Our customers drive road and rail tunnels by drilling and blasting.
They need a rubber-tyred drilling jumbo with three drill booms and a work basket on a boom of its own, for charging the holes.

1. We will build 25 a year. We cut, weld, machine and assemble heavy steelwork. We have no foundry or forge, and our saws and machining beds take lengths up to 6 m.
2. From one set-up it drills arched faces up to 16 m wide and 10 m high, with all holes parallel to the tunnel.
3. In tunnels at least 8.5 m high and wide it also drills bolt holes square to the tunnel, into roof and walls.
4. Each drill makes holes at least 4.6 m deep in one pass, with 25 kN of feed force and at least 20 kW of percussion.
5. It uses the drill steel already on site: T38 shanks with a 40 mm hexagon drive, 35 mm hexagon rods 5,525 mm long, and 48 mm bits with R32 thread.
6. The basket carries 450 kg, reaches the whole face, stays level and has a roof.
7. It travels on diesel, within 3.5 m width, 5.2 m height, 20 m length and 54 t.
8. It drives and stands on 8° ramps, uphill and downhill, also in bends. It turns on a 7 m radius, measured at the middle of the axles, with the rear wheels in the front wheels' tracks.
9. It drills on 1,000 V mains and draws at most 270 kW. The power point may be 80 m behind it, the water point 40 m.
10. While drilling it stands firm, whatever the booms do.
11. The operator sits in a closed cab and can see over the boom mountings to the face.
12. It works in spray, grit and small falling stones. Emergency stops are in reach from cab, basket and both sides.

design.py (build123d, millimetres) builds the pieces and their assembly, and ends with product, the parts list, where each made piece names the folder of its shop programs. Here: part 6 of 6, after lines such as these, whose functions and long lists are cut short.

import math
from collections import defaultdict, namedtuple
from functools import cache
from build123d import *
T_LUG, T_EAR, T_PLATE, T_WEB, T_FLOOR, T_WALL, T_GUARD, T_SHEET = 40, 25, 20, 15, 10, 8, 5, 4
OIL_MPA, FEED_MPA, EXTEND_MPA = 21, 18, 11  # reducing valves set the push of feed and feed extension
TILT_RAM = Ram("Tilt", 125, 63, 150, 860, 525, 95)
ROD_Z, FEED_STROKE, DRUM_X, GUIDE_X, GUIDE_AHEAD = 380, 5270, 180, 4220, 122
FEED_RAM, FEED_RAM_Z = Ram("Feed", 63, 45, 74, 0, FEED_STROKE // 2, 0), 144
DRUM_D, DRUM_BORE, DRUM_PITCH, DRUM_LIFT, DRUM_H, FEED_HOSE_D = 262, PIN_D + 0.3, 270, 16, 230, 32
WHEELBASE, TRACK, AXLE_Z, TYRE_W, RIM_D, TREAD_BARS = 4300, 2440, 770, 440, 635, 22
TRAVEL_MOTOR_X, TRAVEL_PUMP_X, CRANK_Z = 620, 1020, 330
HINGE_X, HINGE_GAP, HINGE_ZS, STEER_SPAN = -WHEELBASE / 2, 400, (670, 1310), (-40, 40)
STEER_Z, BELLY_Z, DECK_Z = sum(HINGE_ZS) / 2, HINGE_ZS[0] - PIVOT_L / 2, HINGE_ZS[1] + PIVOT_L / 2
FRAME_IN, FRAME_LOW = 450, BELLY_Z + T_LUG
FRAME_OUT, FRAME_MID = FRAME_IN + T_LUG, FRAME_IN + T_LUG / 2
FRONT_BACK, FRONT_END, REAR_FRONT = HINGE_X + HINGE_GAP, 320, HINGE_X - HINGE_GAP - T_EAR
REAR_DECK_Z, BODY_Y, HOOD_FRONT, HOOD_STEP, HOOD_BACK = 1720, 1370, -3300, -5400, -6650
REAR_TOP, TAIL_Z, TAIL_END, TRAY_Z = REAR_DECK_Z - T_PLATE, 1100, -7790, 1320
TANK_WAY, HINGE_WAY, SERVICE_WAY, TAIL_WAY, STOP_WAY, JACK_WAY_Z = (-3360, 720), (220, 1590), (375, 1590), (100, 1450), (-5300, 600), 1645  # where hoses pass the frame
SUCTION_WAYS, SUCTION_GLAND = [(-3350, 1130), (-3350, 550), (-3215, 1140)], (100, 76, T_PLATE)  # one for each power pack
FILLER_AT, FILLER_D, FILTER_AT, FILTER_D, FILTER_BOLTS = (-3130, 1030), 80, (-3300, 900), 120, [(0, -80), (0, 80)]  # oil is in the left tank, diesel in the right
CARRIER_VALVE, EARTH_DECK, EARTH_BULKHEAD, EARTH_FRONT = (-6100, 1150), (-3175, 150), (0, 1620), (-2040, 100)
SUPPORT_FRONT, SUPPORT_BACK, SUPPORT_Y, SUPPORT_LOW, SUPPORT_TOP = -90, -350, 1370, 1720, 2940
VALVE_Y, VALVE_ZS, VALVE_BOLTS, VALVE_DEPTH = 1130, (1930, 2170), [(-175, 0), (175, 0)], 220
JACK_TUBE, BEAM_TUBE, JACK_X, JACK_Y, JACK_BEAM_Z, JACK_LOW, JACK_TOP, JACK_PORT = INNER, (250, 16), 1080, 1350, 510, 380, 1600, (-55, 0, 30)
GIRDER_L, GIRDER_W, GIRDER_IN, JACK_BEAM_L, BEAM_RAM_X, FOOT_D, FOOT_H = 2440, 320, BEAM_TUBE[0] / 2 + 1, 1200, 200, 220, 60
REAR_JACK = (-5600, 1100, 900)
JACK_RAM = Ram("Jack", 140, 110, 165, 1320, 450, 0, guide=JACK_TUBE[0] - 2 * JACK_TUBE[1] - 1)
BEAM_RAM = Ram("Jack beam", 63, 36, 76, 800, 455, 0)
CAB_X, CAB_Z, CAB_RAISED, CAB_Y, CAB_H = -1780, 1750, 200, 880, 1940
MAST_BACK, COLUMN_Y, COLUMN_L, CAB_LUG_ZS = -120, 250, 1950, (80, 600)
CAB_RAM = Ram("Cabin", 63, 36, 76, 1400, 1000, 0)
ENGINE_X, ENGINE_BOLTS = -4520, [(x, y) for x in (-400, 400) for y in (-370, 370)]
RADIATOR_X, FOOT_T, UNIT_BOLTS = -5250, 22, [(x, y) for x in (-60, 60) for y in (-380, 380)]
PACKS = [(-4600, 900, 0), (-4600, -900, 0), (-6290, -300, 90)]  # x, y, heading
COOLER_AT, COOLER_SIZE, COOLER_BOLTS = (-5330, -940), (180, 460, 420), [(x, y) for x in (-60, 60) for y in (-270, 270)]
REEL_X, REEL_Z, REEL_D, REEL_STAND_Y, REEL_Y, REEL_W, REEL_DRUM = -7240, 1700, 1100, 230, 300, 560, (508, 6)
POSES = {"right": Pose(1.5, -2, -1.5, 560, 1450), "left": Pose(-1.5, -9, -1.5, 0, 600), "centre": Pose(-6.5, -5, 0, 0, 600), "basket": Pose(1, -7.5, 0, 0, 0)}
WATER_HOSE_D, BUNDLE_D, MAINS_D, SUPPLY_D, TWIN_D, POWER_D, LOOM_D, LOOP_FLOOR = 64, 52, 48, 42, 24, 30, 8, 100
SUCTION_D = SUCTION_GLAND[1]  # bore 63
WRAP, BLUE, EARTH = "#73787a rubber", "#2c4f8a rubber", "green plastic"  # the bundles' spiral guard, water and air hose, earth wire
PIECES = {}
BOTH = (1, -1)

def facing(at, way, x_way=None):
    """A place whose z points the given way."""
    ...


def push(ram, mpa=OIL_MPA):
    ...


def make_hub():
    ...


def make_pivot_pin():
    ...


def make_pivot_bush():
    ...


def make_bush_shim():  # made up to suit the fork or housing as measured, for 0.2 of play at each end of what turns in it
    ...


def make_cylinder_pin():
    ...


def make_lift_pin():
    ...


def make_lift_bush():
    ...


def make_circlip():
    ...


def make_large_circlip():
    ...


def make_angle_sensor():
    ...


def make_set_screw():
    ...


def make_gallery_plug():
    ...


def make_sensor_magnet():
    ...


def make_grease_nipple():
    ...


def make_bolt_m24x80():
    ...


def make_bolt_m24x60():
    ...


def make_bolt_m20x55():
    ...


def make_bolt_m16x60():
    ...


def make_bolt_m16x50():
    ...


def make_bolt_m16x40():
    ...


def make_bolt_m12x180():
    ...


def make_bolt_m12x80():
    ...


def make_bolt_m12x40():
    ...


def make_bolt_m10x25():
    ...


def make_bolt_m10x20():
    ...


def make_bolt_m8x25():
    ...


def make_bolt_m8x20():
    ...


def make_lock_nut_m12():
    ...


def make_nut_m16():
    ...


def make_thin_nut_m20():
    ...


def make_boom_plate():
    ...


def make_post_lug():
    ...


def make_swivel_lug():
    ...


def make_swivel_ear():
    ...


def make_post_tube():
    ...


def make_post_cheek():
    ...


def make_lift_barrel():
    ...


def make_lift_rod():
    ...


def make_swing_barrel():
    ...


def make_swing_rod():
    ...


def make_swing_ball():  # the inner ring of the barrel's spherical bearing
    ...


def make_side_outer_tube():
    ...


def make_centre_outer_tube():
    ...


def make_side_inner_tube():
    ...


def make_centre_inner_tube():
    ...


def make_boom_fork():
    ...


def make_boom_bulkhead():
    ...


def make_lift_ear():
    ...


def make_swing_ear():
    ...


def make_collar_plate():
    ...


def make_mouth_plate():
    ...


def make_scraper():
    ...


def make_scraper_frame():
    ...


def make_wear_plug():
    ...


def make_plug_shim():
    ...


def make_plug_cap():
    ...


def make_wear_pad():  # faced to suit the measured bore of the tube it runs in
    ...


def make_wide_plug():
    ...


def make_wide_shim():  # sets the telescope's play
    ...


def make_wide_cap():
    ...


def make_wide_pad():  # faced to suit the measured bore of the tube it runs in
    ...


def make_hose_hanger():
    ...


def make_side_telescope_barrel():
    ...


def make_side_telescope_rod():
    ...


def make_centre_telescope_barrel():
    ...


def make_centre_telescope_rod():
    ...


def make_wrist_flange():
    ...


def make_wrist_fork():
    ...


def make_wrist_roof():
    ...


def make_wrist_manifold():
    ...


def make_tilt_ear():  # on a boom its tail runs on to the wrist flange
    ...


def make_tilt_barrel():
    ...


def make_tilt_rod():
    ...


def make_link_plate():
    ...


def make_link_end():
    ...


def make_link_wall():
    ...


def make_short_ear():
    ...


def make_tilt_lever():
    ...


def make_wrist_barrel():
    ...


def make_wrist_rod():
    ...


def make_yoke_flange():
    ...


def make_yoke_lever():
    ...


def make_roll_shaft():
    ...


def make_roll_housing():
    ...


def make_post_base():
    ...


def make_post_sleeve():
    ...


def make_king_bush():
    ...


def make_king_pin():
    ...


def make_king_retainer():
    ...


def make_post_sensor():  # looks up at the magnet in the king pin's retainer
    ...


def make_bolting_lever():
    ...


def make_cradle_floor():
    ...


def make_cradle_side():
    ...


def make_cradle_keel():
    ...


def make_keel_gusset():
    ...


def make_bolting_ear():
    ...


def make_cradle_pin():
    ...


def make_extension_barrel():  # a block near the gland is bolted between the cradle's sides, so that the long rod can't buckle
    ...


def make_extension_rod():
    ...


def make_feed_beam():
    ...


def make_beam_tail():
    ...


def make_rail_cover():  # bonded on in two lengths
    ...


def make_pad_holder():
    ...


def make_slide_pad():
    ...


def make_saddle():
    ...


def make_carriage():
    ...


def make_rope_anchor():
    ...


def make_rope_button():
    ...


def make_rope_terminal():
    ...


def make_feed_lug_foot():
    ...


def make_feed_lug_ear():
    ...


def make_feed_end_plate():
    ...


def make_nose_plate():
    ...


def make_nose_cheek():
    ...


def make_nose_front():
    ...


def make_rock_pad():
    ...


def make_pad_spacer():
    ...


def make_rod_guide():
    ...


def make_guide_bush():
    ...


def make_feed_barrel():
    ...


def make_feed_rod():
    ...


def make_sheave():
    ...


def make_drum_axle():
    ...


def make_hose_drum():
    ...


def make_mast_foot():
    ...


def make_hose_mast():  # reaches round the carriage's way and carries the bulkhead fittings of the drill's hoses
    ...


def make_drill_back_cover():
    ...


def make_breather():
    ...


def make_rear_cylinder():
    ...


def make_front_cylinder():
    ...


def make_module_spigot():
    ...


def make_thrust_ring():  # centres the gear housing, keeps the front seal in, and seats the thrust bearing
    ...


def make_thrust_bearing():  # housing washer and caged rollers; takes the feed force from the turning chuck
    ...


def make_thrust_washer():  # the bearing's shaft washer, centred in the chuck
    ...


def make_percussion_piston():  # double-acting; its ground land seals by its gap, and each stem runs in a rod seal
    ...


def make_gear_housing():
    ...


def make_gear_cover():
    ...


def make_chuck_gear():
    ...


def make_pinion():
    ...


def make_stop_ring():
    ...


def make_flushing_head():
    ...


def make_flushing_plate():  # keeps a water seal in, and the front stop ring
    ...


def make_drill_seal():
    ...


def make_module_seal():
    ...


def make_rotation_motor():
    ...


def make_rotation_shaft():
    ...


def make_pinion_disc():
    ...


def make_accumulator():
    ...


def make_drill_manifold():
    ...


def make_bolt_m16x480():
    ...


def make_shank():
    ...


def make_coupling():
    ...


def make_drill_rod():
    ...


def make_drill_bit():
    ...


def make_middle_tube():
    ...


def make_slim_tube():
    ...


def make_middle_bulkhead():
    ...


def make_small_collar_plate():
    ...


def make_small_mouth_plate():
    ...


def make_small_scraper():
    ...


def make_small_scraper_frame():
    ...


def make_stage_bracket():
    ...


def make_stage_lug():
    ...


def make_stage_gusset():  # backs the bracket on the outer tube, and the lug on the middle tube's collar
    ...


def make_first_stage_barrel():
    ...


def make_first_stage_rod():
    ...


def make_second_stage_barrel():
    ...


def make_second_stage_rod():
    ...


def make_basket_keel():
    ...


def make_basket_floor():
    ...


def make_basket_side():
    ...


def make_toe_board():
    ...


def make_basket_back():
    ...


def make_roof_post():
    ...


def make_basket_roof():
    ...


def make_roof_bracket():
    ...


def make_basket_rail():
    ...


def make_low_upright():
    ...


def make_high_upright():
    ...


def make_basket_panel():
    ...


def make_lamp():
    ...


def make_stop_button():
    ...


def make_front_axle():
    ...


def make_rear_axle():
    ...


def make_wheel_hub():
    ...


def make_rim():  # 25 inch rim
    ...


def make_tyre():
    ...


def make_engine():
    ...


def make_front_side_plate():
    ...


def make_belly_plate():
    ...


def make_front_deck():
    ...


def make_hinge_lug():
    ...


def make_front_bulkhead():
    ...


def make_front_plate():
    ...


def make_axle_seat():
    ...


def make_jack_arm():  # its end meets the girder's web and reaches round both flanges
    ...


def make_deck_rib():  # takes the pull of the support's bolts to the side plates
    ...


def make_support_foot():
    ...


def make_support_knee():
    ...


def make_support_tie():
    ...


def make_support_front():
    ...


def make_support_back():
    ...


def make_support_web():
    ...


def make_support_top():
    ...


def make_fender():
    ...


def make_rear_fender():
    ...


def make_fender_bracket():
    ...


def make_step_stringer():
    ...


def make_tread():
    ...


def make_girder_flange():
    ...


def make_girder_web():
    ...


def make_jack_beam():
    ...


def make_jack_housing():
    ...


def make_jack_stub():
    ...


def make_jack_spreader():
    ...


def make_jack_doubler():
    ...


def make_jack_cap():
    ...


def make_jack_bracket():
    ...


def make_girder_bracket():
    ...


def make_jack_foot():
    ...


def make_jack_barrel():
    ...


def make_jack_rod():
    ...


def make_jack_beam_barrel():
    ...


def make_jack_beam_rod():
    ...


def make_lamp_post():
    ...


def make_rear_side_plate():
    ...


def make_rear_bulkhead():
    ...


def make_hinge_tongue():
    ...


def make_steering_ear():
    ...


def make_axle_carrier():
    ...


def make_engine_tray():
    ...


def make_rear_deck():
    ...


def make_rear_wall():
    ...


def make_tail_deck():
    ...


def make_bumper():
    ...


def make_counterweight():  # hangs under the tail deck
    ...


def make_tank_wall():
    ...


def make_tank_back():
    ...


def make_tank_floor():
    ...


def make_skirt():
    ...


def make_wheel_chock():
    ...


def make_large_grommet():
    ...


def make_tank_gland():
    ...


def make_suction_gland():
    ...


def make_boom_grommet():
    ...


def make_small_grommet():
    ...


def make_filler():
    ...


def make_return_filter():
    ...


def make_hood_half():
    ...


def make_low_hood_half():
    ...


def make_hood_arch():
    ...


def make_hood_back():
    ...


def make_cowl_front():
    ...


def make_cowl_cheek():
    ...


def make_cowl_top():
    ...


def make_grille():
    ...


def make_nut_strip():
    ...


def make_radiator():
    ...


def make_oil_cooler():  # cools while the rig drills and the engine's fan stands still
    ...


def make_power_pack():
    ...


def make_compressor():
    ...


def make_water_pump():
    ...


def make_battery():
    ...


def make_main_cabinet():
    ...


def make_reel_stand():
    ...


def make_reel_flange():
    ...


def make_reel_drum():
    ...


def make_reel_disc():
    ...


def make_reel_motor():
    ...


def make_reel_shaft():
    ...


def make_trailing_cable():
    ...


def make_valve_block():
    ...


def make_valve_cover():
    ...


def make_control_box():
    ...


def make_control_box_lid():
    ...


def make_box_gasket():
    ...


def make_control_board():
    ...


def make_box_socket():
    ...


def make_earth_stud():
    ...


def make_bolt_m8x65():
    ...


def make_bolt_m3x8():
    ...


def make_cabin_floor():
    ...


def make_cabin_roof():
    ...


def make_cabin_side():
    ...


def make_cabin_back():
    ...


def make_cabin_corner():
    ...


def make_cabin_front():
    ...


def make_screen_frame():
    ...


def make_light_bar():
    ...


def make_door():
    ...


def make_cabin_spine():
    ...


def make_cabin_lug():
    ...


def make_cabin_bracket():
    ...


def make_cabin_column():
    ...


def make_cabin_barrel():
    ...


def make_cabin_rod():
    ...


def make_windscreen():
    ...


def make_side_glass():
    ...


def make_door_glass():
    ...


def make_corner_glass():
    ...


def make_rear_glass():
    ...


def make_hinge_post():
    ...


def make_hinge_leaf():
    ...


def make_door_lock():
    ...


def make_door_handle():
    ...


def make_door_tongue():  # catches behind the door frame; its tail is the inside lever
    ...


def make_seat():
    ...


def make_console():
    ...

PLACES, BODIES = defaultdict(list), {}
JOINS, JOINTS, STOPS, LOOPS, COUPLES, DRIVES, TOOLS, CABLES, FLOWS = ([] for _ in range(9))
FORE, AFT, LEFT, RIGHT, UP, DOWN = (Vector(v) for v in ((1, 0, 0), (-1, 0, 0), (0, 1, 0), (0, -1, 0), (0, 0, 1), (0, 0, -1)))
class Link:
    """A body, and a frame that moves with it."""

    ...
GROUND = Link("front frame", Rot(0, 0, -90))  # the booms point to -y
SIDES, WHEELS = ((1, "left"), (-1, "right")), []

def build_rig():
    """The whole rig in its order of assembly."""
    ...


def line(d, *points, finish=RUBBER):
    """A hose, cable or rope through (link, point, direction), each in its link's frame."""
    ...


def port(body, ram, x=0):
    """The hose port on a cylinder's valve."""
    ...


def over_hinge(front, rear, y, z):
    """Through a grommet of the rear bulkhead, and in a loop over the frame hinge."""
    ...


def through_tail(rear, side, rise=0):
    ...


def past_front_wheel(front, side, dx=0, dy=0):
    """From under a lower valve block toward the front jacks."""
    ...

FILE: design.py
def carrier_hoses(front, rear, steering):
    deck, engine, block = rear.at(Pos(0, 0, REAR_DECK_Z)), rear.at(Pos(ENGINE_X, 0, TRAY_Z)), rear.at(Pos(CARRIER_VALVE[0], FRAME_IN, CARRIER_VALVE[1]))
    packs, cooler = [deck.at(Pos(x, y, 280) * Rot(0, 0, heading)) for x, y, heading in PACKS], RADIATOR_X + 90
    plates = deck.at(Pos(*COOLER_AT))

    def to_valves(side, way, k, y, z):
        """Over the hinge in one of a grommet's two lanes, and up to the back of a valve block."""
        return [*over_hinge(front, rear, side * way[0], way[1] + 25 - 50 * k), (front, (-1150, side * (270 + y / 2), 1640), FORE + LEFT * side), (front, (-720, side * y, 1800), UP + FORE * 0.3),
                (front, (SUPPORT_BACK - VALVE_DEPTH, side * y, z), FORE)]

    def from_tank(x, y):
        return [(rear, (x, y, z), UP) for z in (FRAME_LOW + T_WEB, REAR_DECK_Z + 20)]

    # Oil: left tank to each power pack and to the engine's pumps, the packs to the booms' valve blocks, and back through both coolers and the filter
    line(SUCTION_D, *from_tank(*SUCTION_WAYS[0]), (deck, (-3620, 1260, 300), AFT + LEFT * 0.3), (packs[0], (670, 130, 0), RIGHT))
    line(SUCTION_D, *from_tank(*SUCTION_WAYS[1]), (deck, (-3300, 150, 420), RIGHT), (deck, (-3300, -580, 420), RIGHT), (packs[1], (1000, 0, 0), AFT))
    line(SUCTION_D, *from_tank(*SUCTION_WAYS[2]), (deck, (-3700, 1200, 500), AFT), (deck, (-4900, 1230, 500), AFT), (deck, (-5480, 1100, 530), AFT), (deck, (-5950, 1060, 530), AFT), (packs[2], (1000, 0, 0), AFT))
    line(BUNDLE_D, *from_tank(*TANK_WAY), (deck, (-3500, 530, 215), RIGHT + AFT * 0.3), (deck, (-3560, 200, 210), RIGHT), (engine, (960, 0, CRANK_Z + 80), DOWN))
    for side, k, pack in ((1, 0, packs[0]), (1, 1, packs[0]), (-1, 0, packs[2]), (-1, 1, packs[1])):
        x = PACKS[0][0] + 920 - 220 * k
        over = [(deck, (-6050, 430, 590), FORE + RIGHT), (deck, (-5500, -390, 600), FORE), (deck, (x - 250, -390, 600), FORE)] if pack is packs[2] else [(deck, (x, side * 650, 620), RIGHT * side)]
        line(SUPPLY_D, (pack, (920 - 220 * k, 0, 80 + 50 * k), UP), *over, (deck, (x, side * 310, 200), DOWN), (rear, (-3400, side * 310, HINGE_WAY[1] + 25 - 50 * k), FORE), *to_valves(side, HINGE_WAY, k, 1060 + 120 * k, VALVE_ZS[k]))
    line(SUPPLY_D, (rear, (cooler, 315, 1560), FORE), (rear, (-4000, 330, 1560), FORE), *to_valves(1, SERVICE_WAY, 1, 1120, VALVE_ZS[0]))
    line(SUPPLY_D, (deck, (RADIATOR_X, -340, 450), RIGHT), (plates, (0, COOLER_SIZE[1] / 2, 380), RIGHT))
    line(SUPPLY_D, (plates, (0, 160, COOLER_SIZE[2]), UP), (deck, (-5050, -700, 700), FORE), (deck, (-4400, -250, 700), FORE + LEFT), (deck, (-3600, 700, 690), FORE + LEFT), (deck, (*FILTER_AT, 120), DOWN))
    # One bundle of return, water, air and the engine's oil links the four blocks
    sag = [(VALVE_Y - 145, VALVE_ZS[0], RIGHT), (820, 1790, DOWN + RIGHT * 0.3), (600, 1640, RIGHT)]
    line(BUNDLE_D, *[(front, (SUPPORT_BACK - 70, y, z), way) for y, z, way in sag], *[(front, (SUPPORT_BACK - 70, -y, z), Vector(0, way.Y, -way.Z)) for y, z, way in sag[::-1]])
    for side in BOTH:
        line(BUNDLE_D, (front, (SUPPORT_BACK - 170, side * (VALVE_Y - 90), VALVE_ZS[0] + 65), UP), (front, (SUPPORT_BACK - 170, side * (VALVE_Y - 90), VALVE_ZS[1] - 65), UP))
    # Water: reel, booster pump, oil cooler, valve blocks. Air: compressor, valve blocks
    line(MAINS_D, (rear, (REEL_X + 100, -100, REEL_Z), FORE), *through_tail(rear, -1), (rear, (-5650, -390, TAIL_WAY[1]), FORE), (deck, (-5385, -395, 0), UP), (deck, (-5500, -620, 480), AFT + RIGHT * 2),
         (deck, (-5720, -1100, 310), DOWN), finish=BLUE)
    line(FEED_HOSE_D, (deck, (-5610, -1150, 200), FORE), (plates, (-COOLER_SIZE[0] / 2, -180, 200), FORE), finish=BLUE)
    for side, d, start in ((-1, FEED_HOSE_D, (plates, (0, -COOLER_SIZE[1] / 2, 150), RIGHT)), (1, 16, (deck, (-5520, 1150, 200), FORE))):
        line(d, start, (deck, (-5150, side * (1240 + 70 * (side < 0)), 150), FORE), (deck, (-3750, side * 1240, 100), FORE), (deck, (-3500, side * 900, 100), RIGHT * side),
             (deck, (-3450, side * 390, -T_PLATE), DOWN), *to_valves(side, SERVICE_WAY, 0, 1240, VALVE_ZS[0]), finish=BLUE)
    # Engine: fuel and its return from the right tank, coolant, exhaust
    line(TWIN_D, *from_tank(TANK_WAY[0], -TANK_WAY[1]), (deck, (-3560, -520, 120), AFT), (engine, (520, -120, 600), AFT))
    for z in (100, 830):
        line(MAINS_D, (engine, (-520, 80, z), AFT), (rear, (cooler, 80, TRAY_Z + z), AFT))
    line(90, (engine, (310, -225, 760), FORE), (engine, (850, -225, 760), FORE), (engine, (1200, -190, 400), DOWN), (engine, (1200, -190, FRAME_LOW - TRAY_Z), DOWN), finish="stainless steel")
    # The engine's work pump feeds the carrier's block and the front blocks, so that jacks, reels and booms move without the mains
    line(TWIN_D, (engine, (960, 80, CRANK_Z), LEFT), (rear, (-4000, 400, 1510), AFT), (rear, (-5500, 400, 1510), AFT), (block, (145, -60, 0), AFT))
    line(TWIN_D, (engine, (960, -80, CRANK_Z), RIGHT), (rear, (-3400, -SERVICE_WAY[0], 1540), FORE), *to_valves(-1, SERVICE_WAY, 1, 1120, VALVE_ZS[0]))
    for side, word in SIDES:
        out, beam, x = LEFT * side, Link(f"{word} jack beam", front.frame), JACK_X + JACK_PORT[0]
        line(TWIN_D, *past_front_wheel(front, side, -30, 25), (front, (900, side * 900, 1700), UP), (beam, (x, side * (JACK_Y - 180), JACK_TOP + 280), out), *[(beam, (x, side * JACK_Y, JACK_TOP + z), DOWN) for z in (60, 0)])
        beam_ram = front.at(facing((JACK_X + BEAM_RAM_X, side * (JACK_Y - T_EAR / 2 - BEAM_RAM.closed), JACK_BEAM_Z), UP, out))
        line(TWIN_D, *past_front_wheel(front, side, -60, -10), (front, (1150, side * 720, 950), DOWN + FORE * 0.5), port(beam_ram, BEAM_RAM))
        line(16, (rear, (REEL_X + 100, side * 170, REEL_Z), FORE), *through_tail(rear, side, 42), (block, (-145, 40 * side - 120, 0), FORE))
        x = REAR_JACK[0] + JACK_PORT[0]
        line(16, (block, (60 * side, -VALVE_DEPTH, 0), RIGHT), (rear, (x - 150, side * 100, 1400), UP), *[(rear, (x, side * y, JACK_WAY_Z), out) for y in (FRAME_IN - 20, FRAME_OUT + 20)],
             (rear, (x, side * (REAR_JACK[1] - 55), JACK_TOP + 80), out), *[(rear, (x, side * REAR_JACK[1], JACK_TOP + z), DOWN) for z in (T_EAR, 0)])
    line(TWIN_D, (front, (SUPPORT_BACK - 150, -1080, VALVE_ZS[0] - 65), DOWN), (front, (-640, -880, 1730), AFT + LEFT), (front, (-1400, -100, DECK_Z + 200), AFT + LEFT * 0.5),
         port(front.at(facing((CAB_X + MAST_BACK, 0, DECK_Z), FORE, UP)), CAB_RAM))
    # Travel and steering: the engine's pumps to the axles' motors and, across the hinge's axis, to the steering cylinders

    def through_hinge(y):
        return [(engine, (TRAVEL_PUMP_X, y, CRANK_Z), FORE), (rear, (REAR_FRONT - 100, y, STEER_Z), FORE), (rear, (HINGE_X - 200, y, STEER_Z), FORE), (front, (FRONT_BACK + 100, y, STEER_Z), FORE)]

    line(BUNDLE_D, *through_hinge(0), (front, (-TRAVEL_MOTOR_X, 0, AXLE_Z), FORE))
    line(BUNDLE_D, (engine, (TRAVEL_PUMP_X - 200, 0, CRANK_Z - 130), DOWN), (engine, (TRAVEL_PUMP_X + 80, 0, STEER_Z - TRAY_Z), DOWN), (Link("rear axle", rear.frame), (TRAVEL_MOTOR_X - WHEELBASE, 0, AXLE_Z), AFT))
    for side, word in SIDES:
        line(TWIN_D, *through_hinge(side * 50), port(steering[word], TILT_RAM))


def show():
    booms = {"right": (-22, 8, 80), "left": (22, 28, -80), "centre": (3, 6, 0)}
    jacks = {f"{end} {side} jack": JACK_TOP - JACK_RAM.closed - FOOT_H for end in ("front", "rear") for _, side in SIDES}
    spread = {name: {f"{name} swing": swing, f"{name} feed swing": -swing, f"{name} lift": lift, f"{name} feed tilt": -lift} for name, (swing, lift, _) in booms.items()}
    return [{"move": {"left jack beam": BEAM_RAM.stroke, "right jack beam": BEAM_RAM.stroke, "cabin lift": CAB_RAM.stroke - CAB_RAISED}, "seconds": 0.7},
            {"move": jacks, "seconds": 0.4},
            {"move": {**spread["right"], **spread["left"], "basket lift": 50, "basket level": -50}, "seconds": 1.6},
            {"move": {**spread["centre"], "basket first stage": 900, "basket second stage": 900, "right telescope": 400, "left telescope": 700, "centre telescope": 720,
                      **{f"{name} roll-over": roll for name, (_, _, roll) in booms.items()}}, "seconds": 1.4},
            {"move": {"right bolting": 4, "left bolting": 4, **{f"{name} feed extension": 900 - POSES[name].extension for name in booms}}, "seconds": 0.7},
            {"move": {**{f"{name} feed cylinder": FEED_RAM.stroke for name in booms}, **{f"{name} rotation": -1440 for name in booms}}, "seconds": 2, "steady": True}]


if __name__ == "__main__":
    rig = build_rig()
    assembly = Compound(children=[
        *[place * make_hub() for place in PLACES["Hub"]],  # Hub
        *[place * make_pivot_pin() for place in PLACES["Pivot pin"]],  # Pivot pin
        *[place * make_pivot_bush() for place in PLACES["Pivot bush"]],  # Pivot bush
        *[place * make_bush_shim() for place in PLACES["Bush shim"]],  # Bush shim
        *[place * make_cylinder_pin() for place in PLACES["Cylinder pin"]],  # Cylinder pin
        *[place * make_lift_pin() for place in PLACES["Lift pin"]],  # Lift pin
        *[place * make_lift_bush() for place in PLACES["Lift bush"]],  # Lift bush
        *[place * make_circlip() for place in PLACES["Circlip"]],  # Circlip
        *[place * make_large_circlip() for place in PLACES["Large circlip"]],  # Large circlip
        *[place * make_angle_sensor() for place in PLACES["Angle sensor"]],  # Angle sensor
        *[place * make_set_screw() for place in PLACES["Set screw"]],  # Set screw
        *[place * make_gallery_plug() for place in PLACES["Gallery plug"]],  # Gallery plug
        *[place * make_sensor_magnet() for place in PLACES["Sensor magnet"]],  # Sensor magnet
        *[place * make_grease_nipple() for place in PLACES["Grease nipple"]],  # Grease nipple
        *[place * make_bolt_m24x80() for place in PLACES["Bolt M24x80"]],  # Bolt M24x80
        *[place * make_bolt_m24x60() for place in PLACES["Bolt M24x60"]],  # Bolt M24x60
        *[place * make_bolt_m20x55() for place in PLACES["Bolt M20x55"]],  # Bolt M20x55
        *[place * make_bolt_m16x60() for place in PLACES["Bolt M16x60"]],  # Bolt M16x60
        *[place * make_bolt_m16x50() for place in PLACES["Bolt M16x50"]],  # Bolt M16x50
        *[place * make_bolt_m16x40() for place in PLACES["Bolt M16x40"]],  # Bolt M16x40
        *[place * make_bolt_m12x180() for place in PLACES["Bolt M12x180"]],  # Bolt M12x180
        *[place * make_bolt_m12x80() for place in PLACES["Bolt M12x80"]],  # Bolt M12x80
        *[place * make_bolt_m12x40() for place in PLACES["Bolt M12x40"]],  # Bolt M12x40
        *[place * make_bolt_m10x25() for place in PLACES["Bolt M10x25"]],  # Bolt M10x25
        *[place * make_bolt_m10x20() for place in PLACES["Bolt M10x20"]],  # Bolt M10x20
        *[place * make_bolt_m8x25() for place in PLACES["Bolt M8x25"]],  # Bolt M8x25
        *[place * make_bolt_m8x20() for place in PLACES["Bolt M8x20"]],  # Bolt M8x20
        *[place * make_lock_nut_m12() for place in PLACES["Lock nut M12"]],  # Lock nut M12
        *[place * make_nut_m16() for place in PLACES["Nut M16"]],  # Nut M16
        *[place * make_thin_nut_m20() for place in PLACES["Thin nut M20"]],  # Thin nut M20
        *[place * make_boom_plate() for place in PLACES["Boom plate"]],  # Boom plate
        *[place * make_post_lug() for place in PLACES["Post lug"]],  # Post lug
        *[place * make_swivel_lug() for place in PLACES["Swivel lug"]],  # Swivel lug
        *[place * make_swivel_ear() for place in PLACES["Swivel ear"]],  # Swivel ear
        *[place * make_post_tube() for place in PLACES["Post tube"]],  # Post tube
        *[place * make_post_cheek() for place in PLACES["Post cheek"]],  # Post cheek
        *[place * make_lift_barrel() for place in PLACES["Lift barrel"]],  # Lift barrel
        *[place * make_lift_rod() for place in PLACES["Lift rod"]],  # Lift rod
        *[place * make_swing_barrel() for place in PLACES["Swing barrel"]],  # Swing barrel
        *[place * make_swing_rod() for place in PLACES["Swing rod"]],  # Swing rod
        *[place * make_swing_ball() for place in PLACES["Swing ball"]],  # Swing ball
        *[place * make_side_outer_tube() for place in PLACES["Side outer tube"]],  # Side outer tube
        *[place * make_centre_outer_tube() for place in PLACES["Centre outer tube"]],  # Centre outer tube
        *[place * make_side_inner_tube() for place in PLACES["Side inner tube"]],  # Side inner tube
        *[place * make_centre_inner_tube() for place in PLACES["Centre inner tube"]],  # Centre inner tube
        *[place * make_boom_fork() for place in PLACES["Boom fork"]],  # Boom fork
        *[place * make_boom_bulkhead() for place in PLACES["Boom bulkhead"]],  # Boom bulkhead
        *[place * make_lift_ear() for place in PLACES["Lift ear"]],  # Lift ear
        *[place * make_swing_ear() for place in PLACES["Swing ear"]],  # Swing ear
        *[place * make_collar_plate() for place in PLACES["Collar plate"]],  # Collar plate
        *[place * make_mouth_plate() for place in PLACES["Mouth plate"]],  # Mouth plate
        *[place * make_scraper() for place in PLACES["Scraper"]],  # Scraper
        *[place * make_scraper_frame() for place in PLACES["Scraper frame"]],  # Scraper frame
        *[place * make_wear_plug() for place in PLACES["Wear plug"]],  # Wear plug
        *[place * make_plug_shim() for place in PLACES["Plug shim"]],  # Plug shim
        *[place * make_plug_cap() for place in PLACES["Plug cap"]],  # Plug cap
        *[place * make_wear_pad() for place in PLACES["Wear pad"]],  # Wear pad
        *[place * make_wide_plug() for place in PLACES["Wide plug"]],  # Wide plug
        *[place * make_wide_shim() for place in PLACES["Wide shim"]],  # Wide shim
        *[place * make_wide_cap() for place in PLACES["Wide cap"]],  # Wide cap
        *[place * make_wide_pad() for place in PLACES["Wide pad"]],  # Wide pad
        *[place * make_hose_hanger() for place in PLACES["Hose hanger"]],  # Hose hanger
        *[place * make_side_telescope_barrel() for place in PLACES["Side telescope barrel"]],  # Side telescope barrel
        *[place * make_side_telescope_rod() for place in PLACES["Side telescope rod"]],  # Side telescope rod
        *[place * make_centre_telescope_barrel() for place in PLACES["Centre telescope barrel"]],  # Centre telescope barrel
        *[place * make_centre_telescope_rod() for place in PLACES["Centre telescope rod"]],  # Centre telescope rod
        *[place * make_wrist_flange() for place in PLACES["Wrist flange"]],  # Wrist flange
        *[place * make_wrist_fork() for place in PLACES["Wrist fork"]],  # Wrist fork
        *[place * make_wrist_roof() for place in PLACES["Wrist roof"]],  # Wrist roof
        *[place * make_wrist_manifold() for place in PLACES["Wrist manifold"]],  # Wrist manifold
        *[place * make_tilt_ear() for place in PLACES["Tilt ear"]],  # Tilt ear
        *[place * make_tilt_barrel() for place in PLACES["Tilt barrel"]],  # Tilt barrel
        *[place * make_tilt_rod() for place in PLACES["Tilt rod"]],  # Tilt rod
        *[place * make_link_plate() for place in PLACES["Link plate"]],  # Link plate
        *[place * make_link_end() for place in PLACES["Link end"]],  # Link end
        *[place * make_link_wall() for place in PLACES["Link wall"]],  # Link wall
        *[place * make_short_ear() for place in PLACES["Short ear"]],  # Short ear
        *[place * make_tilt_lever() for place in PLACES["Tilt lever"]],  # Tilt lever
        *[place * make_wrist_barrel() for place in PLACES["Wrist barrel"]],  # Wrist barrel
        *[place * make_wrist_rod() for place in PLACES["Wrist rod"]],  # Wrist rod
        *[place * make_yoke_flange() for place in PLACES["Yoke flange"]],  # Yoke flange
        *[place * make_yoke_lever() for place in PLACES["Yoke lever"]],  # Yoke lever
        *[place * make_roll_shaft() for place in PLACES["Roll shaft"]],  # Roll shaft
        *[place * make_roll_housing() for place in PLACES["Roll housing"]],  # Roll housing
        *[place * make_post_base() for place in PLACES["Post base"]],  # Post base
        *[place * make_post_sleeve() for place in PLACES["Post sleeve"]],  # Post sleeve
        *[place * make_king_bush() for place in PLACES["King bush"]],  # King bush
        *[place * make_king_pin() for place in PLACES["King pin"]],  # King pin
        *[place * make_king_retainer() for place in PLACES["King retainer"]],  # King retainer
        *[place * make_post_sensor() for place in PLACES["Post sensor"]],  # Post sensor
        *[place * make_bolting_lever() for place in PLACES["Bolting lever"]],  # Bolting lever
        *[place * make_cradle_floor() for place in PLACES["Cradle floor"]],  # Cradle floor
        *[place * make_cradle_side() for place in PLACES["Cradle side"]],  # Cradle side
        *[place * make_cradle_keel() for place in PLACES["Cradle keel"]],  # Cradle keel
        *[place * make_keel_gusset() for place in PLACES["Keel gusset"]],  # Keel gusset
        *[place * make_bolting_ear() for place in PLACES["Bolting ear"]],  # Bolting ear
        *[place * make_cradle_pin() for place in PLACES["Cradle pin"]],  # Cradle pin
        *[place * make_extension_barrel() for place in PLACES["Extension barrel"]],  # Extension barrel
        *[place * make_extension_rod() for place in PLACES["Extension rod"]],  # Extension rod
        *[place * make_feed_beam() for place in PLACES["Feed beam"]],  # Feed beam
        *[place * make_beam_tail() for place in PLACES["Beam tail"]],  # Beam tail
        *[place * make_rail_cover() for place in PLACES["Rail cover"]],  # Rail cover
        *[place * make_pad_holder() for place in PLACES["Pad holder"]],  # Pad holder
        *[place * make_slide_pad() for place in PLACES["Slide pad"]],  # Slide pad
        *[place * make_saddle() for place in PLACES["Saddle"]],  # Saddle
        *[place * make_carriage() for place in PLACES["Carriage"]],  # Carriage
        *[place * make_rope_anchor() for place in PLACES["Rope anchor"]],  # Rope anchor
        *[place * make_rope_button() for place in PLACES["Rope button"]],  # Rope button
        *[place * make_rope_terminal() for place in PLACES["Rope terminal"]],  # Rope terminal
        *[place * make_feed_lug_foot() for place in PLACES["Feed lug foot"]],  # Feed lug foot
        *[place * make_feed_lug_ear() for place in PLACES["Feed lug ear"]],  # Feed lug ear
        *[place * make_feed_end_plate() for place in PLACES["Feed end plate"]],  # Feed end plate
        *[place * make_nose_plate() for place in PLACES["Nose plate"]],  # Nose plate
        *[place * make_nose_cheek() for place in PLACES["Nose cheek"]],  # Nose cheek
        *[place * make_nose_front() for place in PLACES["Nose front"]],  # Nose front
        *[place * make_rock_pad() for place in PLACES["Rock pad"]],  # Rock pad
        *[place * make_pad_spacer() for place in PLACES["Pad spacer"]],  # Pad spacer
        *[place * make_rod_guide() for place in PLACES["Rod guide"]],  # Rod guide
        *[place * make_guide_bush() for place in PLACES["Guide bush"]],  # Guide bush
        *[place * make_feed_barrel() for place in PLACES["Feed barrel"]],  # Feed barrel
        *[place * make_feed_rod() for place in PLACES["Feed rod"]],  # Feed rod
        *[place * make_sheave() for place in PLACES["Sheave"]],  # Sheave
        *[place * make_drum_axle() for place in PLACES["Drum axle"]],  # Drum axle
        *[place * make_hose_drum() for place in PLACES["Hose drum"]],  # Hose drum
        *[place * make_mast_foot() for place in PLACES["Mast foot"]],  # Mast foot
        *[place * make_hose_mast() for place in PLACES["Hose mast"]],  # Hose mast
        *[place * make_drill_back_cover() for place in PLACES["Drill back cover"]],  # Drill back cover
        *[place * make_breather() for place in PLACES["Breather"]],  # Breather
        *[place * make_rear_cylinder() for place in PLACES["Rear cylinder"]],  # Rear cylinder
        *[place * make_front_cylinder() for place in PLACES["Front cylinder"]],  # Front cylinder
        *[place * make_module_spigot() for place in PLACES["Module spigot"]],  # Module spigot
        *[place * make_thrust_ring() for place in PLACES["Thrust ring"]],  # Thrust ring
        *[place * make_thrust_bearing() for place in PLACES["Thrust bearing"]],  # Thrust bearing
        *[place * make_thrust_washer() for place in PLACES["Thrust washer"]],  # Thrust washer
        *[place * make_percussion_piston() for place in PLACES["Percussion piston"]],  # Percussion piston
        *[place * make_gear_housing() for place in PLACES["Gear housing"]],  # Gear housing

        *[place * make_gear_cover() for place in PLACES["Gear cover"]],  # Gear cover
        *[place * make_chuck_gear() for place in PLACES["Chuck gear"]],  # Chuck gear
        *[place * make_pinion() for place in PLACES["Pinion"]],  # Pinion
        *[place * make_stop_ring() for place in PLACES["Stop ring"]],  # Stop ring
        *[place * make_flushing_head() for place in PLACES["Flushing head"]],  # Flushing head
        *[place * make_flushing_plate() for place in PLACES["Flushing plate"]],  # Flushing plate
        *[place * make_drill_seal() for place in PLACES["Drill seal"]],  # Drill seal
        *[place * make_module_seal() for place in PLACES["Module seal"]],  # Module seal
        *[place * make_rotation_motor() for place in PLACES["Rotation motor"]],  # Rotation motor
        *[place * make_rotation_shaft() for place in PLACES["Rotation shaft"]],  # Rotation shaft
        *[place * make_pinion_disc() for place in PLACES["Pinion disc"]],  # Pinion disc
        *[place * make_accumulator() for place in PLACES["Accumulator"]],  # Accumulator
        *[place * make_drill_manifold() for place in PLACES["Drill manifold"]],  # Drill manifold
        *[place * make_bolt_m16x480() for place in PLACES["Bolt M16x480"]],  # Bolt M16x480
        *[place * make_shank() for place in PLACES["Shank"]],  # Shank
        *[place * make_coupling() for place in PLACES["Coupling"]],  # Coupling
        *[place * make_drill_rod() for place in PLACES["Drill rod"]],  # Drill rod
        *[place * make_drill_bit() for place in PLACES["Drill bit"]],  # Drill bit
        *[place * make_middle_tube() for place in PLACES["Middle tube"]],  # Middle tube
        *[place * make_slim_tube() for place in PLACES["Slim tube"]],  # Slim tube
        *[place * make_middle_bulkhead() for place in PLACES["Middle bulkhead"]],  # Middle bulkhead
        *[place * make_small_collar_plate() for place in PLACES["Small collar plate"]],  # Small collar plate
        *[place * make_small_mouth_plate() for place in PLACES["Small mouth plate"]],  # Small mouth plate
        *[place * make_small_scraper() for place in PLACES["Small scraper"]],  # Small scraper
        *[place * make_small_scraper_frame() for place in PLACES["Small scraper frame"]],  # Small scraper frame
        *[place * make_stage_bracket() for place in PLACES["Stage bracket"]],  # Stage bracket
        *[place * make_stage_lug() for place in PLACES["Stage lug"]],  # Stage lug
        *[place * make_stage_gusset() for place in PLACES["Stage gusset"]],  # Stage gusset
        *[place * make_first_stage_barrel() for place in PLACES["First stage barrel"]],  # First stage barrel
        *[place * make_first_stage_rod() for place in PLACES["First stage rod"]],  # First stage rod
        *[place * make_second_stage_barrel() for place in PLACES["Second stage barrel"]],  # Second stage barrel
        *[place * make_second_stage_rod() for place in PLACES["Second stage rod"]],  # Second stage rod
        *[place * make_basket_keel() for place in PLACES["Basket keel"]],  # Basket keel
        *[place * make_basket_floor() for place in PLACES["Basket floor"]],  # Basket floor
        *[place * make_basket_side() for place in PLACES["Basket side"]],  # Basket side
        *[place * make_toe_board() for place in PLACES["Toe board"]],  # Toe board
        *[place * make_basket_back() for place in PLACES["Basket back"]],  # Basket back
        *[place * make_roof_post() for place in PLACES["Roof post"]],  # Roof post
        *[place * make_basket_roof() for place in PLACES["Basket roof"]],  # Basket roof
        *[place * make_roof_bracket() for place in PLACES["Roof bracket"]],  # Roof bracket
        *[place * make_basket_rail() for place in PLACES["Basket rail"]],  # Basket rail
        *[place * make_low_upright() for place in PLACES["Low upright"]],  # Low upright
        *[place * make_high_upright() for place in PLACES["High upright"]],  # High upright
        *[place * make_basket_panel() for place in PLACES["Basket panel"]],  # Basket panel
        *[place * make_lamp() for place in PLACES["Lamp"]],  # Lamp
        *[place * make_stop_button() for place in PLACES["Stop button"]],  # Stop button
        *[place * make_front_axle() for place in PLACES["Front axle"]],  # Front axle
        *[place * make_rear_axle() for place in PLACES["Rear axle"]],  # Rear axle
        *[place * make_wheel_hub() for place in PLACES["Wheel hub"]],  # Wheel hub
        *[place * make_rim() for place in PLACES["Rim"]],  # Rim
        *[place * make_tyre() for place in PLACES["Tyre"]],  # Tyre
        *[place * make_engine() for place in PLACES["Engine"]],  # Engine
        *[place * make_front_side_plate() for place in PLACES["Front side plate"]],  # Front side plate
        *[place * make_belly_plate() for place in PLACES["Belly plate"]],  # Belly plate
        *[place * make_front_deck() for place in PLACES["Front deck"]],  # Front deck
        *[place * make_hinge_lug() for place in PLACES["Hinge lug"]],  # Hinge lug
        *[place * make_front_bulkhead() for place in PLACES["Front bulkhead"]],  # Front bulkhead
        *[place * make_front_plate() for place in PLACES["Front plate"]],  # Front plate
        *[place * make_axle_seat() for place in PLACES["Axle seat"]],  # Axle seat
        *[place * make_jack_arm() for place in PLACES["Jack arm"]],  # Jack arm
        *[place * make_deck_rib() for place in PLACES["Deck rib"]],  # Deck rib
        *[place * make_support_foot() for place in PLACES["Support foot"]],  # Support foot
        *[place * make_support_knee() for place in PLACES["Support knee"]],  # Support knee
        *[place * make_support_tie() for place in PLACES["Support tie"]],  # Support tie
        *[place * make_support_front() for place in PLACES["Support front"]],  # Support front
        *[place * make_support_back() for place in PLACES["Support back"]],  # Support back
        *[place * make_support_web() for place in PLACES["Support web"]],  # Support web
        *[place * make_support_top() for place in PLACES["Support top"]],  # Support top
        *[place * make_fender() for place in PLACES["Fender"]],  # Fender
        *[place * make_rear_fender() for place in PLACES["Rear fender"]],  # Rear fender
        *[place * make_fender_bracket() for place in PLACES["Fender bracket"]],  # Fender bracket
        *[place * make_step_stringer() for place in PLACES["Step stringer"]],  # Step stringer
        *[place * make_tread() for place in PLACES["Tread"]],  # Tread
        *[place * make_girder_flange() for place in PLACES["Girder flange"]],  # Girder flange
        *[place * make_girder_web() for place in PLACES["Girder web"]],  # Girder web
        *[place * make_jack_beam() for place in PLACES["Jack beam"]],  # Jack beam
        *[place * make_jack_housing() for place in PLACES["Jack housing"]],  # Jack housing
        *[place * make_jack_stub() for place in PLACES["Jack stub"]],  # Jack stub
        *[place * make_jack_spreader() for place in PLACES["Jack spreader"]],  # Jack spreader
        *[place * make_jack_doubler() for place in PLACES["Jack doubler"]],  # Jack doubler
        *[place * make_jack_cap() for place in PLACES["Jack cap"]],  # Jack cap
        *[place * make_jack_bracket() for place in PLACES["Jack bracket"]],  # Jack bracket
        *[place * make_girder_bracket() for place in PLACES["Girder bracket"]],  # Girder bracket
        *[place * make_jack_foot() for place in PLACES["Jack foot"]],  # Jack foot
        *[place * make_jack_barrel() for place in PLACES["Jack barrel"]],  # Jack barrel
        *[place * make_jack_rod() for place in PLACES["Jack rod"]],  # Jack rod
        *[place * make_jack_beam_barrel() for place in PLACES["Jack beam barrel"]],  # Jack beam barrel
        *[place * make_jack_beam_rod() for place in PLACES["Jack beam rod"]],  # Jack beam rod
        *[place * make_lamp_post() for place in PLACES["Lamp post"]],  # Lamp post
        *[place * make_rear_side_plate() for place in PLACES["Rear side plate"]],  # Rear side plate
        *[place * make_rear_bulkhead() for place in PLACES["Rear bulkhead"]],  # Rear bulkhead
        *[place * make_hinge_tongue() for place in PLACES["Hinge tongue"]],  # Hinge tongue
        *[place * make_steering_ear() for place in PLACES["Steering ear"]],  # Steering ear
        *[place * make_axle_carrier() for place in PLACES["Axle carrier"]],  # Axle carrier
        *[place * make_engine_tray() for place in PLACES["Engine tray"]],  # Engine tray
        *[place * make_rear_deck() for place in PLACES["Rear deck"]],  # Rear deck
        *[place * make_rear_wall() for place in PLACES["Rear wall"]],  # Rear wall
        *[place * make_tail_deck() for place in PLACES["Tail deck"]],  # Tail deck
        *[place * make_bumper() for place in PLACES["Bumper"]],  # Bumper
        *[place * make_counterweight() for place in PLACES["Counterweight"]],  # Counterweight
        *[place * make_tank_wall() for place in PLACES["Tank wall"]],  # Tank wall
        *[place * make_tank_back() for place in PLACES["Tank back"]],  # Tank back
        *[place * make_tank_floor() for place in PLACES["Tank floor"]],  # Tank floor
        *[place * make_skirt() for place in PLACES["Skirt"]],  # Skirt
        *[place * make_wheel_chock() for place in PLACES["Wheel chock"]],  # Wheel chock
        *[place * make_large_grommet() for place in PLACES["Large grommet"]],  # Large grommet
        *[place * make_tank_gland() for place in PLACES["Tank gland"]],  # Tank gland
        *[place * make_suction_gland() for place in PLACES["Suction gland"]],  # Suction gland
        *[place * make_boom_grommet() for place in PLACES["Boom grommet"]],  # Boom grommet
        *[place * make_small_grommet() for place in PLACES["Small grommet"]],  # Small grommet
        *[place * make_filler() for place in PLACES["Filler"]],  # Filler
        *[place * make_return_filter() for place in PLACES["Return filter"]],  # Return filter
        *[place * make_hood_half() for place in PLACES["Hood half"]],  # Hood half
        *[place * make_low_hood_half() for place in PLACES["Low hood half"]],  # Low hood half
        *[place * make_hood_arch() for place in PLACES["Hood arch"]],  # Hood arch
        *[place * make_hood_back() for place in PLACES["Hood back"]],  # Hood back
        *[place * make_cowl_front() for place in PLACES["Cowl front"]],  # Cowl front
        *[place * make_cowl_cheek() for place in PLACES["Cowl cheek"]],  # Cowl cheek
        *[place * make_cowl_top() for place in PLACES["Cowl top"]],  # Cowl top
        *[place * make_grille() for place in PLACES["Grille"]],  # Grille
        *[place * make_nut_strip() for place in PLACES["Nut strip"]],  # Nut strip
        *[place * make_radiator() for place in PLACES["Radiator"]],  # Radiator
        *[place * make_oil_cooler() for place in PLACES["Oil cooler"]],  # Oil cooler
        *[place * make_power_pack() for place in PLACES["Power pack"]],  # Power pack
        *[place * make_compressor() for place in PLACES["Compressor"]],  # Compressor
        *[place * make_water_pump() for place in PLACES["Water pump"]],  # Water pump
        *[place * make_battery() for place in PLACES["Battery"]],  # Battery
        *[place * make_main_cabinet() for place in PLACES["Main cabinet"]],  # Main cabinet
        *[place * make_reel_stand() for place in PLACES["Reel stand"]],  # Reel stand
        *[place * make_reel_flange() for place in PLACES["Reel flange"]],  # Reel flange
        *[place * make_reel_drum() for place in PLACES["Reel drum"]],  # Reel drum
        *[place * make_reel_disc() for place in PLACES["Reel disc"]],  # Reel disc
        *[place * make_reel_motor() for place in PLACES["Reel motor"]],  # Reel motor
        *[place * make_reel_shaft() for place in PLACES["Reel shaft"]],  # Reel shaft
        *[place * make_trailing_cable() for place in PLACES["Trailing cable"]],  # Trailing cable
        *[place * make_valve_block() for place in PLACES["Valve block"]],  # Valve block
        *[place * make_valve_cover() for place in PLACES["Valve cover"]],  # Valve cover
        *[place * make_control_box() for place in PLACES["Control box"]],  # Control box
        *[place * make_control_box_lid() for place in PLACES["Control box lid"]],  # Control box lid
        *[place * make_box_gasket() for place in PLACES["Box gasket"]],  # Box gasket
        *[place * make_control_board() for place in PLACES["Control board"]],  # Control board
        *[place * make_box_socket() for place in PLACES["Box socket"]],  # Box socket
        *[place * make_earth_stud() for place in PLACES["Earth stud"]],  # Earth stud
        *[place * make_bolt_m8x65() for place in PLACES["Bolt M8x65"]],  # Bolt M8x65
        *[place * make_bolt_m3x8() for place in PLACES["Bolt M3x8"]],  # Bolt M3x8
        *[place * make_cabin_floor() for place in PLACES["Cabin floor"]],  # Cabin floor
        *[place * make_cabin_roof() for place in PLACES["Cabin roof"]],  # Cabin roof
        *[place * make_cabin_side() for place in PLACES["Cabin side"]],  # Cabin side
        *[place * make_cabin_back() for place in PLACES["Cabin back"]],  # Cabin back
        *[place * make_cabin_corner() for place in PLACES["Cabin corner"]],  # Cabin corner
        *[place * make_cabin_front() for place in PLACES["Cabin front"]],  # Cabin front
        *[place * make_screen_frame() for place in PLACES["Screen frame"]],  # Screen frame
        *[place * make_light_bar() for place in PLACES["Light bar"]],  # Light bar
        *[place * make_door() for place in PLACES["Door"]],  # Door
        *[place * make_cabin_spine() for place in PLACES["Cabin spine"]],  # Cabin spine
        *[place * make_cabin_lug() for place in PLACES["Cabin lug"]],  # Cabin lug
        *[place * make_cabin_bracket() for place in PLACES["Cabin bracket"]],  # Cabin bracket
        *[place * make_cabin_column() for place in PLACES["Cabin column"]],  # Cabin column
        *[place * make_cabin_barrel() for place in PLACES["Cabin barrel"]],  # Cabin barrel
        *[place * make_cabin_rod() for place in PLACES["Cabin rod"]],  # Cabin rod
        *[place * make_windscreen() for place in PLACES["Windscreen"]],  # Windscreen
        *[place * make_side_glass() for place in PLACES["Side glass"]],  # Side glass
        *[place * make_door_glass() for place in PLACES["Door glass"]],  # Door glass
        *[place * make_corner_glass() for place in PLACES["Corner glass"]],  # Corner glass
        *[place * make_rear_glass() for place in PLACES["Rear glass"]],  # Rear glass
        *[place * make_hinge_post() for place in PLACES["Hinge post"]],  # Hinge post
        *[place * make_hinge_leaf() for place in PLACES["Hinge leaf"]],  # Hinge leaf
        *[place * make_door_lock() for place in PLACES["Door lock"]],  # Door lock
        *[place * make_door_handle() for place in PLACES["Door handle"]],  # Door handle
        *[place * make_door_tongue() for place in PLACES["Door tongue"]],  # Door tongue
        *[place * make_seat() for place in PLACES["Seat"]],  # Seat
        *[place * make_console() for place in PLACES["Console"]],  # Console
    ])

    product = {
        "name": "Three-boom tunnel drilling jumbo with basket boom",
        "yearly": 25,

        "pieces": PIECES,
        "bodies": BODIES,
        # Steel is MAG welded, the feed beam's splice MIG. Panes and rail covers are bonded with polyurethane, and the gear cover sits on flange sealant.
        # Bolts from M12 up are class 10.9. Every thread without a lock nut goes in with medium-strength thread locker, which is not listed as a join
        "joins": JOINS,
        "joints": JOINTS,
        "stops": STOPS,
        "loops": LOOPS,
        "couples": COUPLES,
        # A cylinder's lever shortens toward the ends of its hinge: lift gives 220 kNm at 60 degrees, feed tilt 44, feed swing 37 and bolting 27 kNm at least.
        "drives": DRIVES,
        "tools": TOOLS,
        # On its wheels the rig stands 27 degrees downhill and 34 across; at full lock 18 downhill and 14 toward the inside of the bend.
        # On its jacks it carries all four booms run out ahead, with 940 mm to spare.
        # All four run out and swung fully to one side would bring its weight within 60 mm of the jacks' line, so the controller stops a boom 200 mm before it.
        "rolls": {"along": GROUND.way(FORE), "wheels": WHEELS},
        # 1000 V, 200 A, three phases and earth: trailing cable, slip rings in the reel drive, breaker in the main cabinet; from its contactors
        #   one four-core cable to each power pack (90 kW, 65 A), to the compressor (11 A) and to the water pump (13 A). Both frames have an earth stud.
        # 24 V, 80 A: the cabinet's supply, buffered by the battery, which also feeds the starter. One loom with supply, CAN bus and stop loop
        #   runs over the frame hinge to the console (5 A, and 21 A for the cabin's lamps), one to each pair of control boxes (16 A, with the front lamp),
        #   one to the carrier's valve block (4 A) and one to the engine's controller.
        # Each control board serves one boom: its valve block (CAN, 4 A), its pilot, percussion and flushing solenoids (0.8 A each),
        #   and its sensor bus (0.5 A), which runs from sensor to sensor and, on the basket boom, on to the panel and lamp.
        #   A four-core cable beside that bus takes both channels of the stop loop from the loom to the basket panel and back.
        # The stop buttons on both skirts, in the console and in the basket panel lie in series on the cabinet's safety relay, which drops the contactors,
        #   stops the engine and takes the supply off the valves. Counterbalance valves then hold the cylinders, and springs apply the axle brakes.
        # Oil, 210 bar (percussion 235): tank, pumps, valve blocks, actuators, radiator, water-cooled oil cooler, filter, tank. Each twin hose or bundle is one line, without its fittings
        "cables": CABLES,
        "order": rig.steps,
        "show": show(),
        "carries": [{"on": ["Basket floor-1"], "newtons": 4400}],
        "spec": {"grams": 51_500_000, "size": [2950, 17780, None], "volts": 1000, "watts": 270_000, "flows": FLOWS,
                 "work": [{"drive": "right feed cylinder", "by": "fluid", "out": "right drill feed", "travel": FEED_STROKE, "newtons": 25_000, "rated": round(push(FEED_RAM, FEED_MPA), -2)}]},
    }
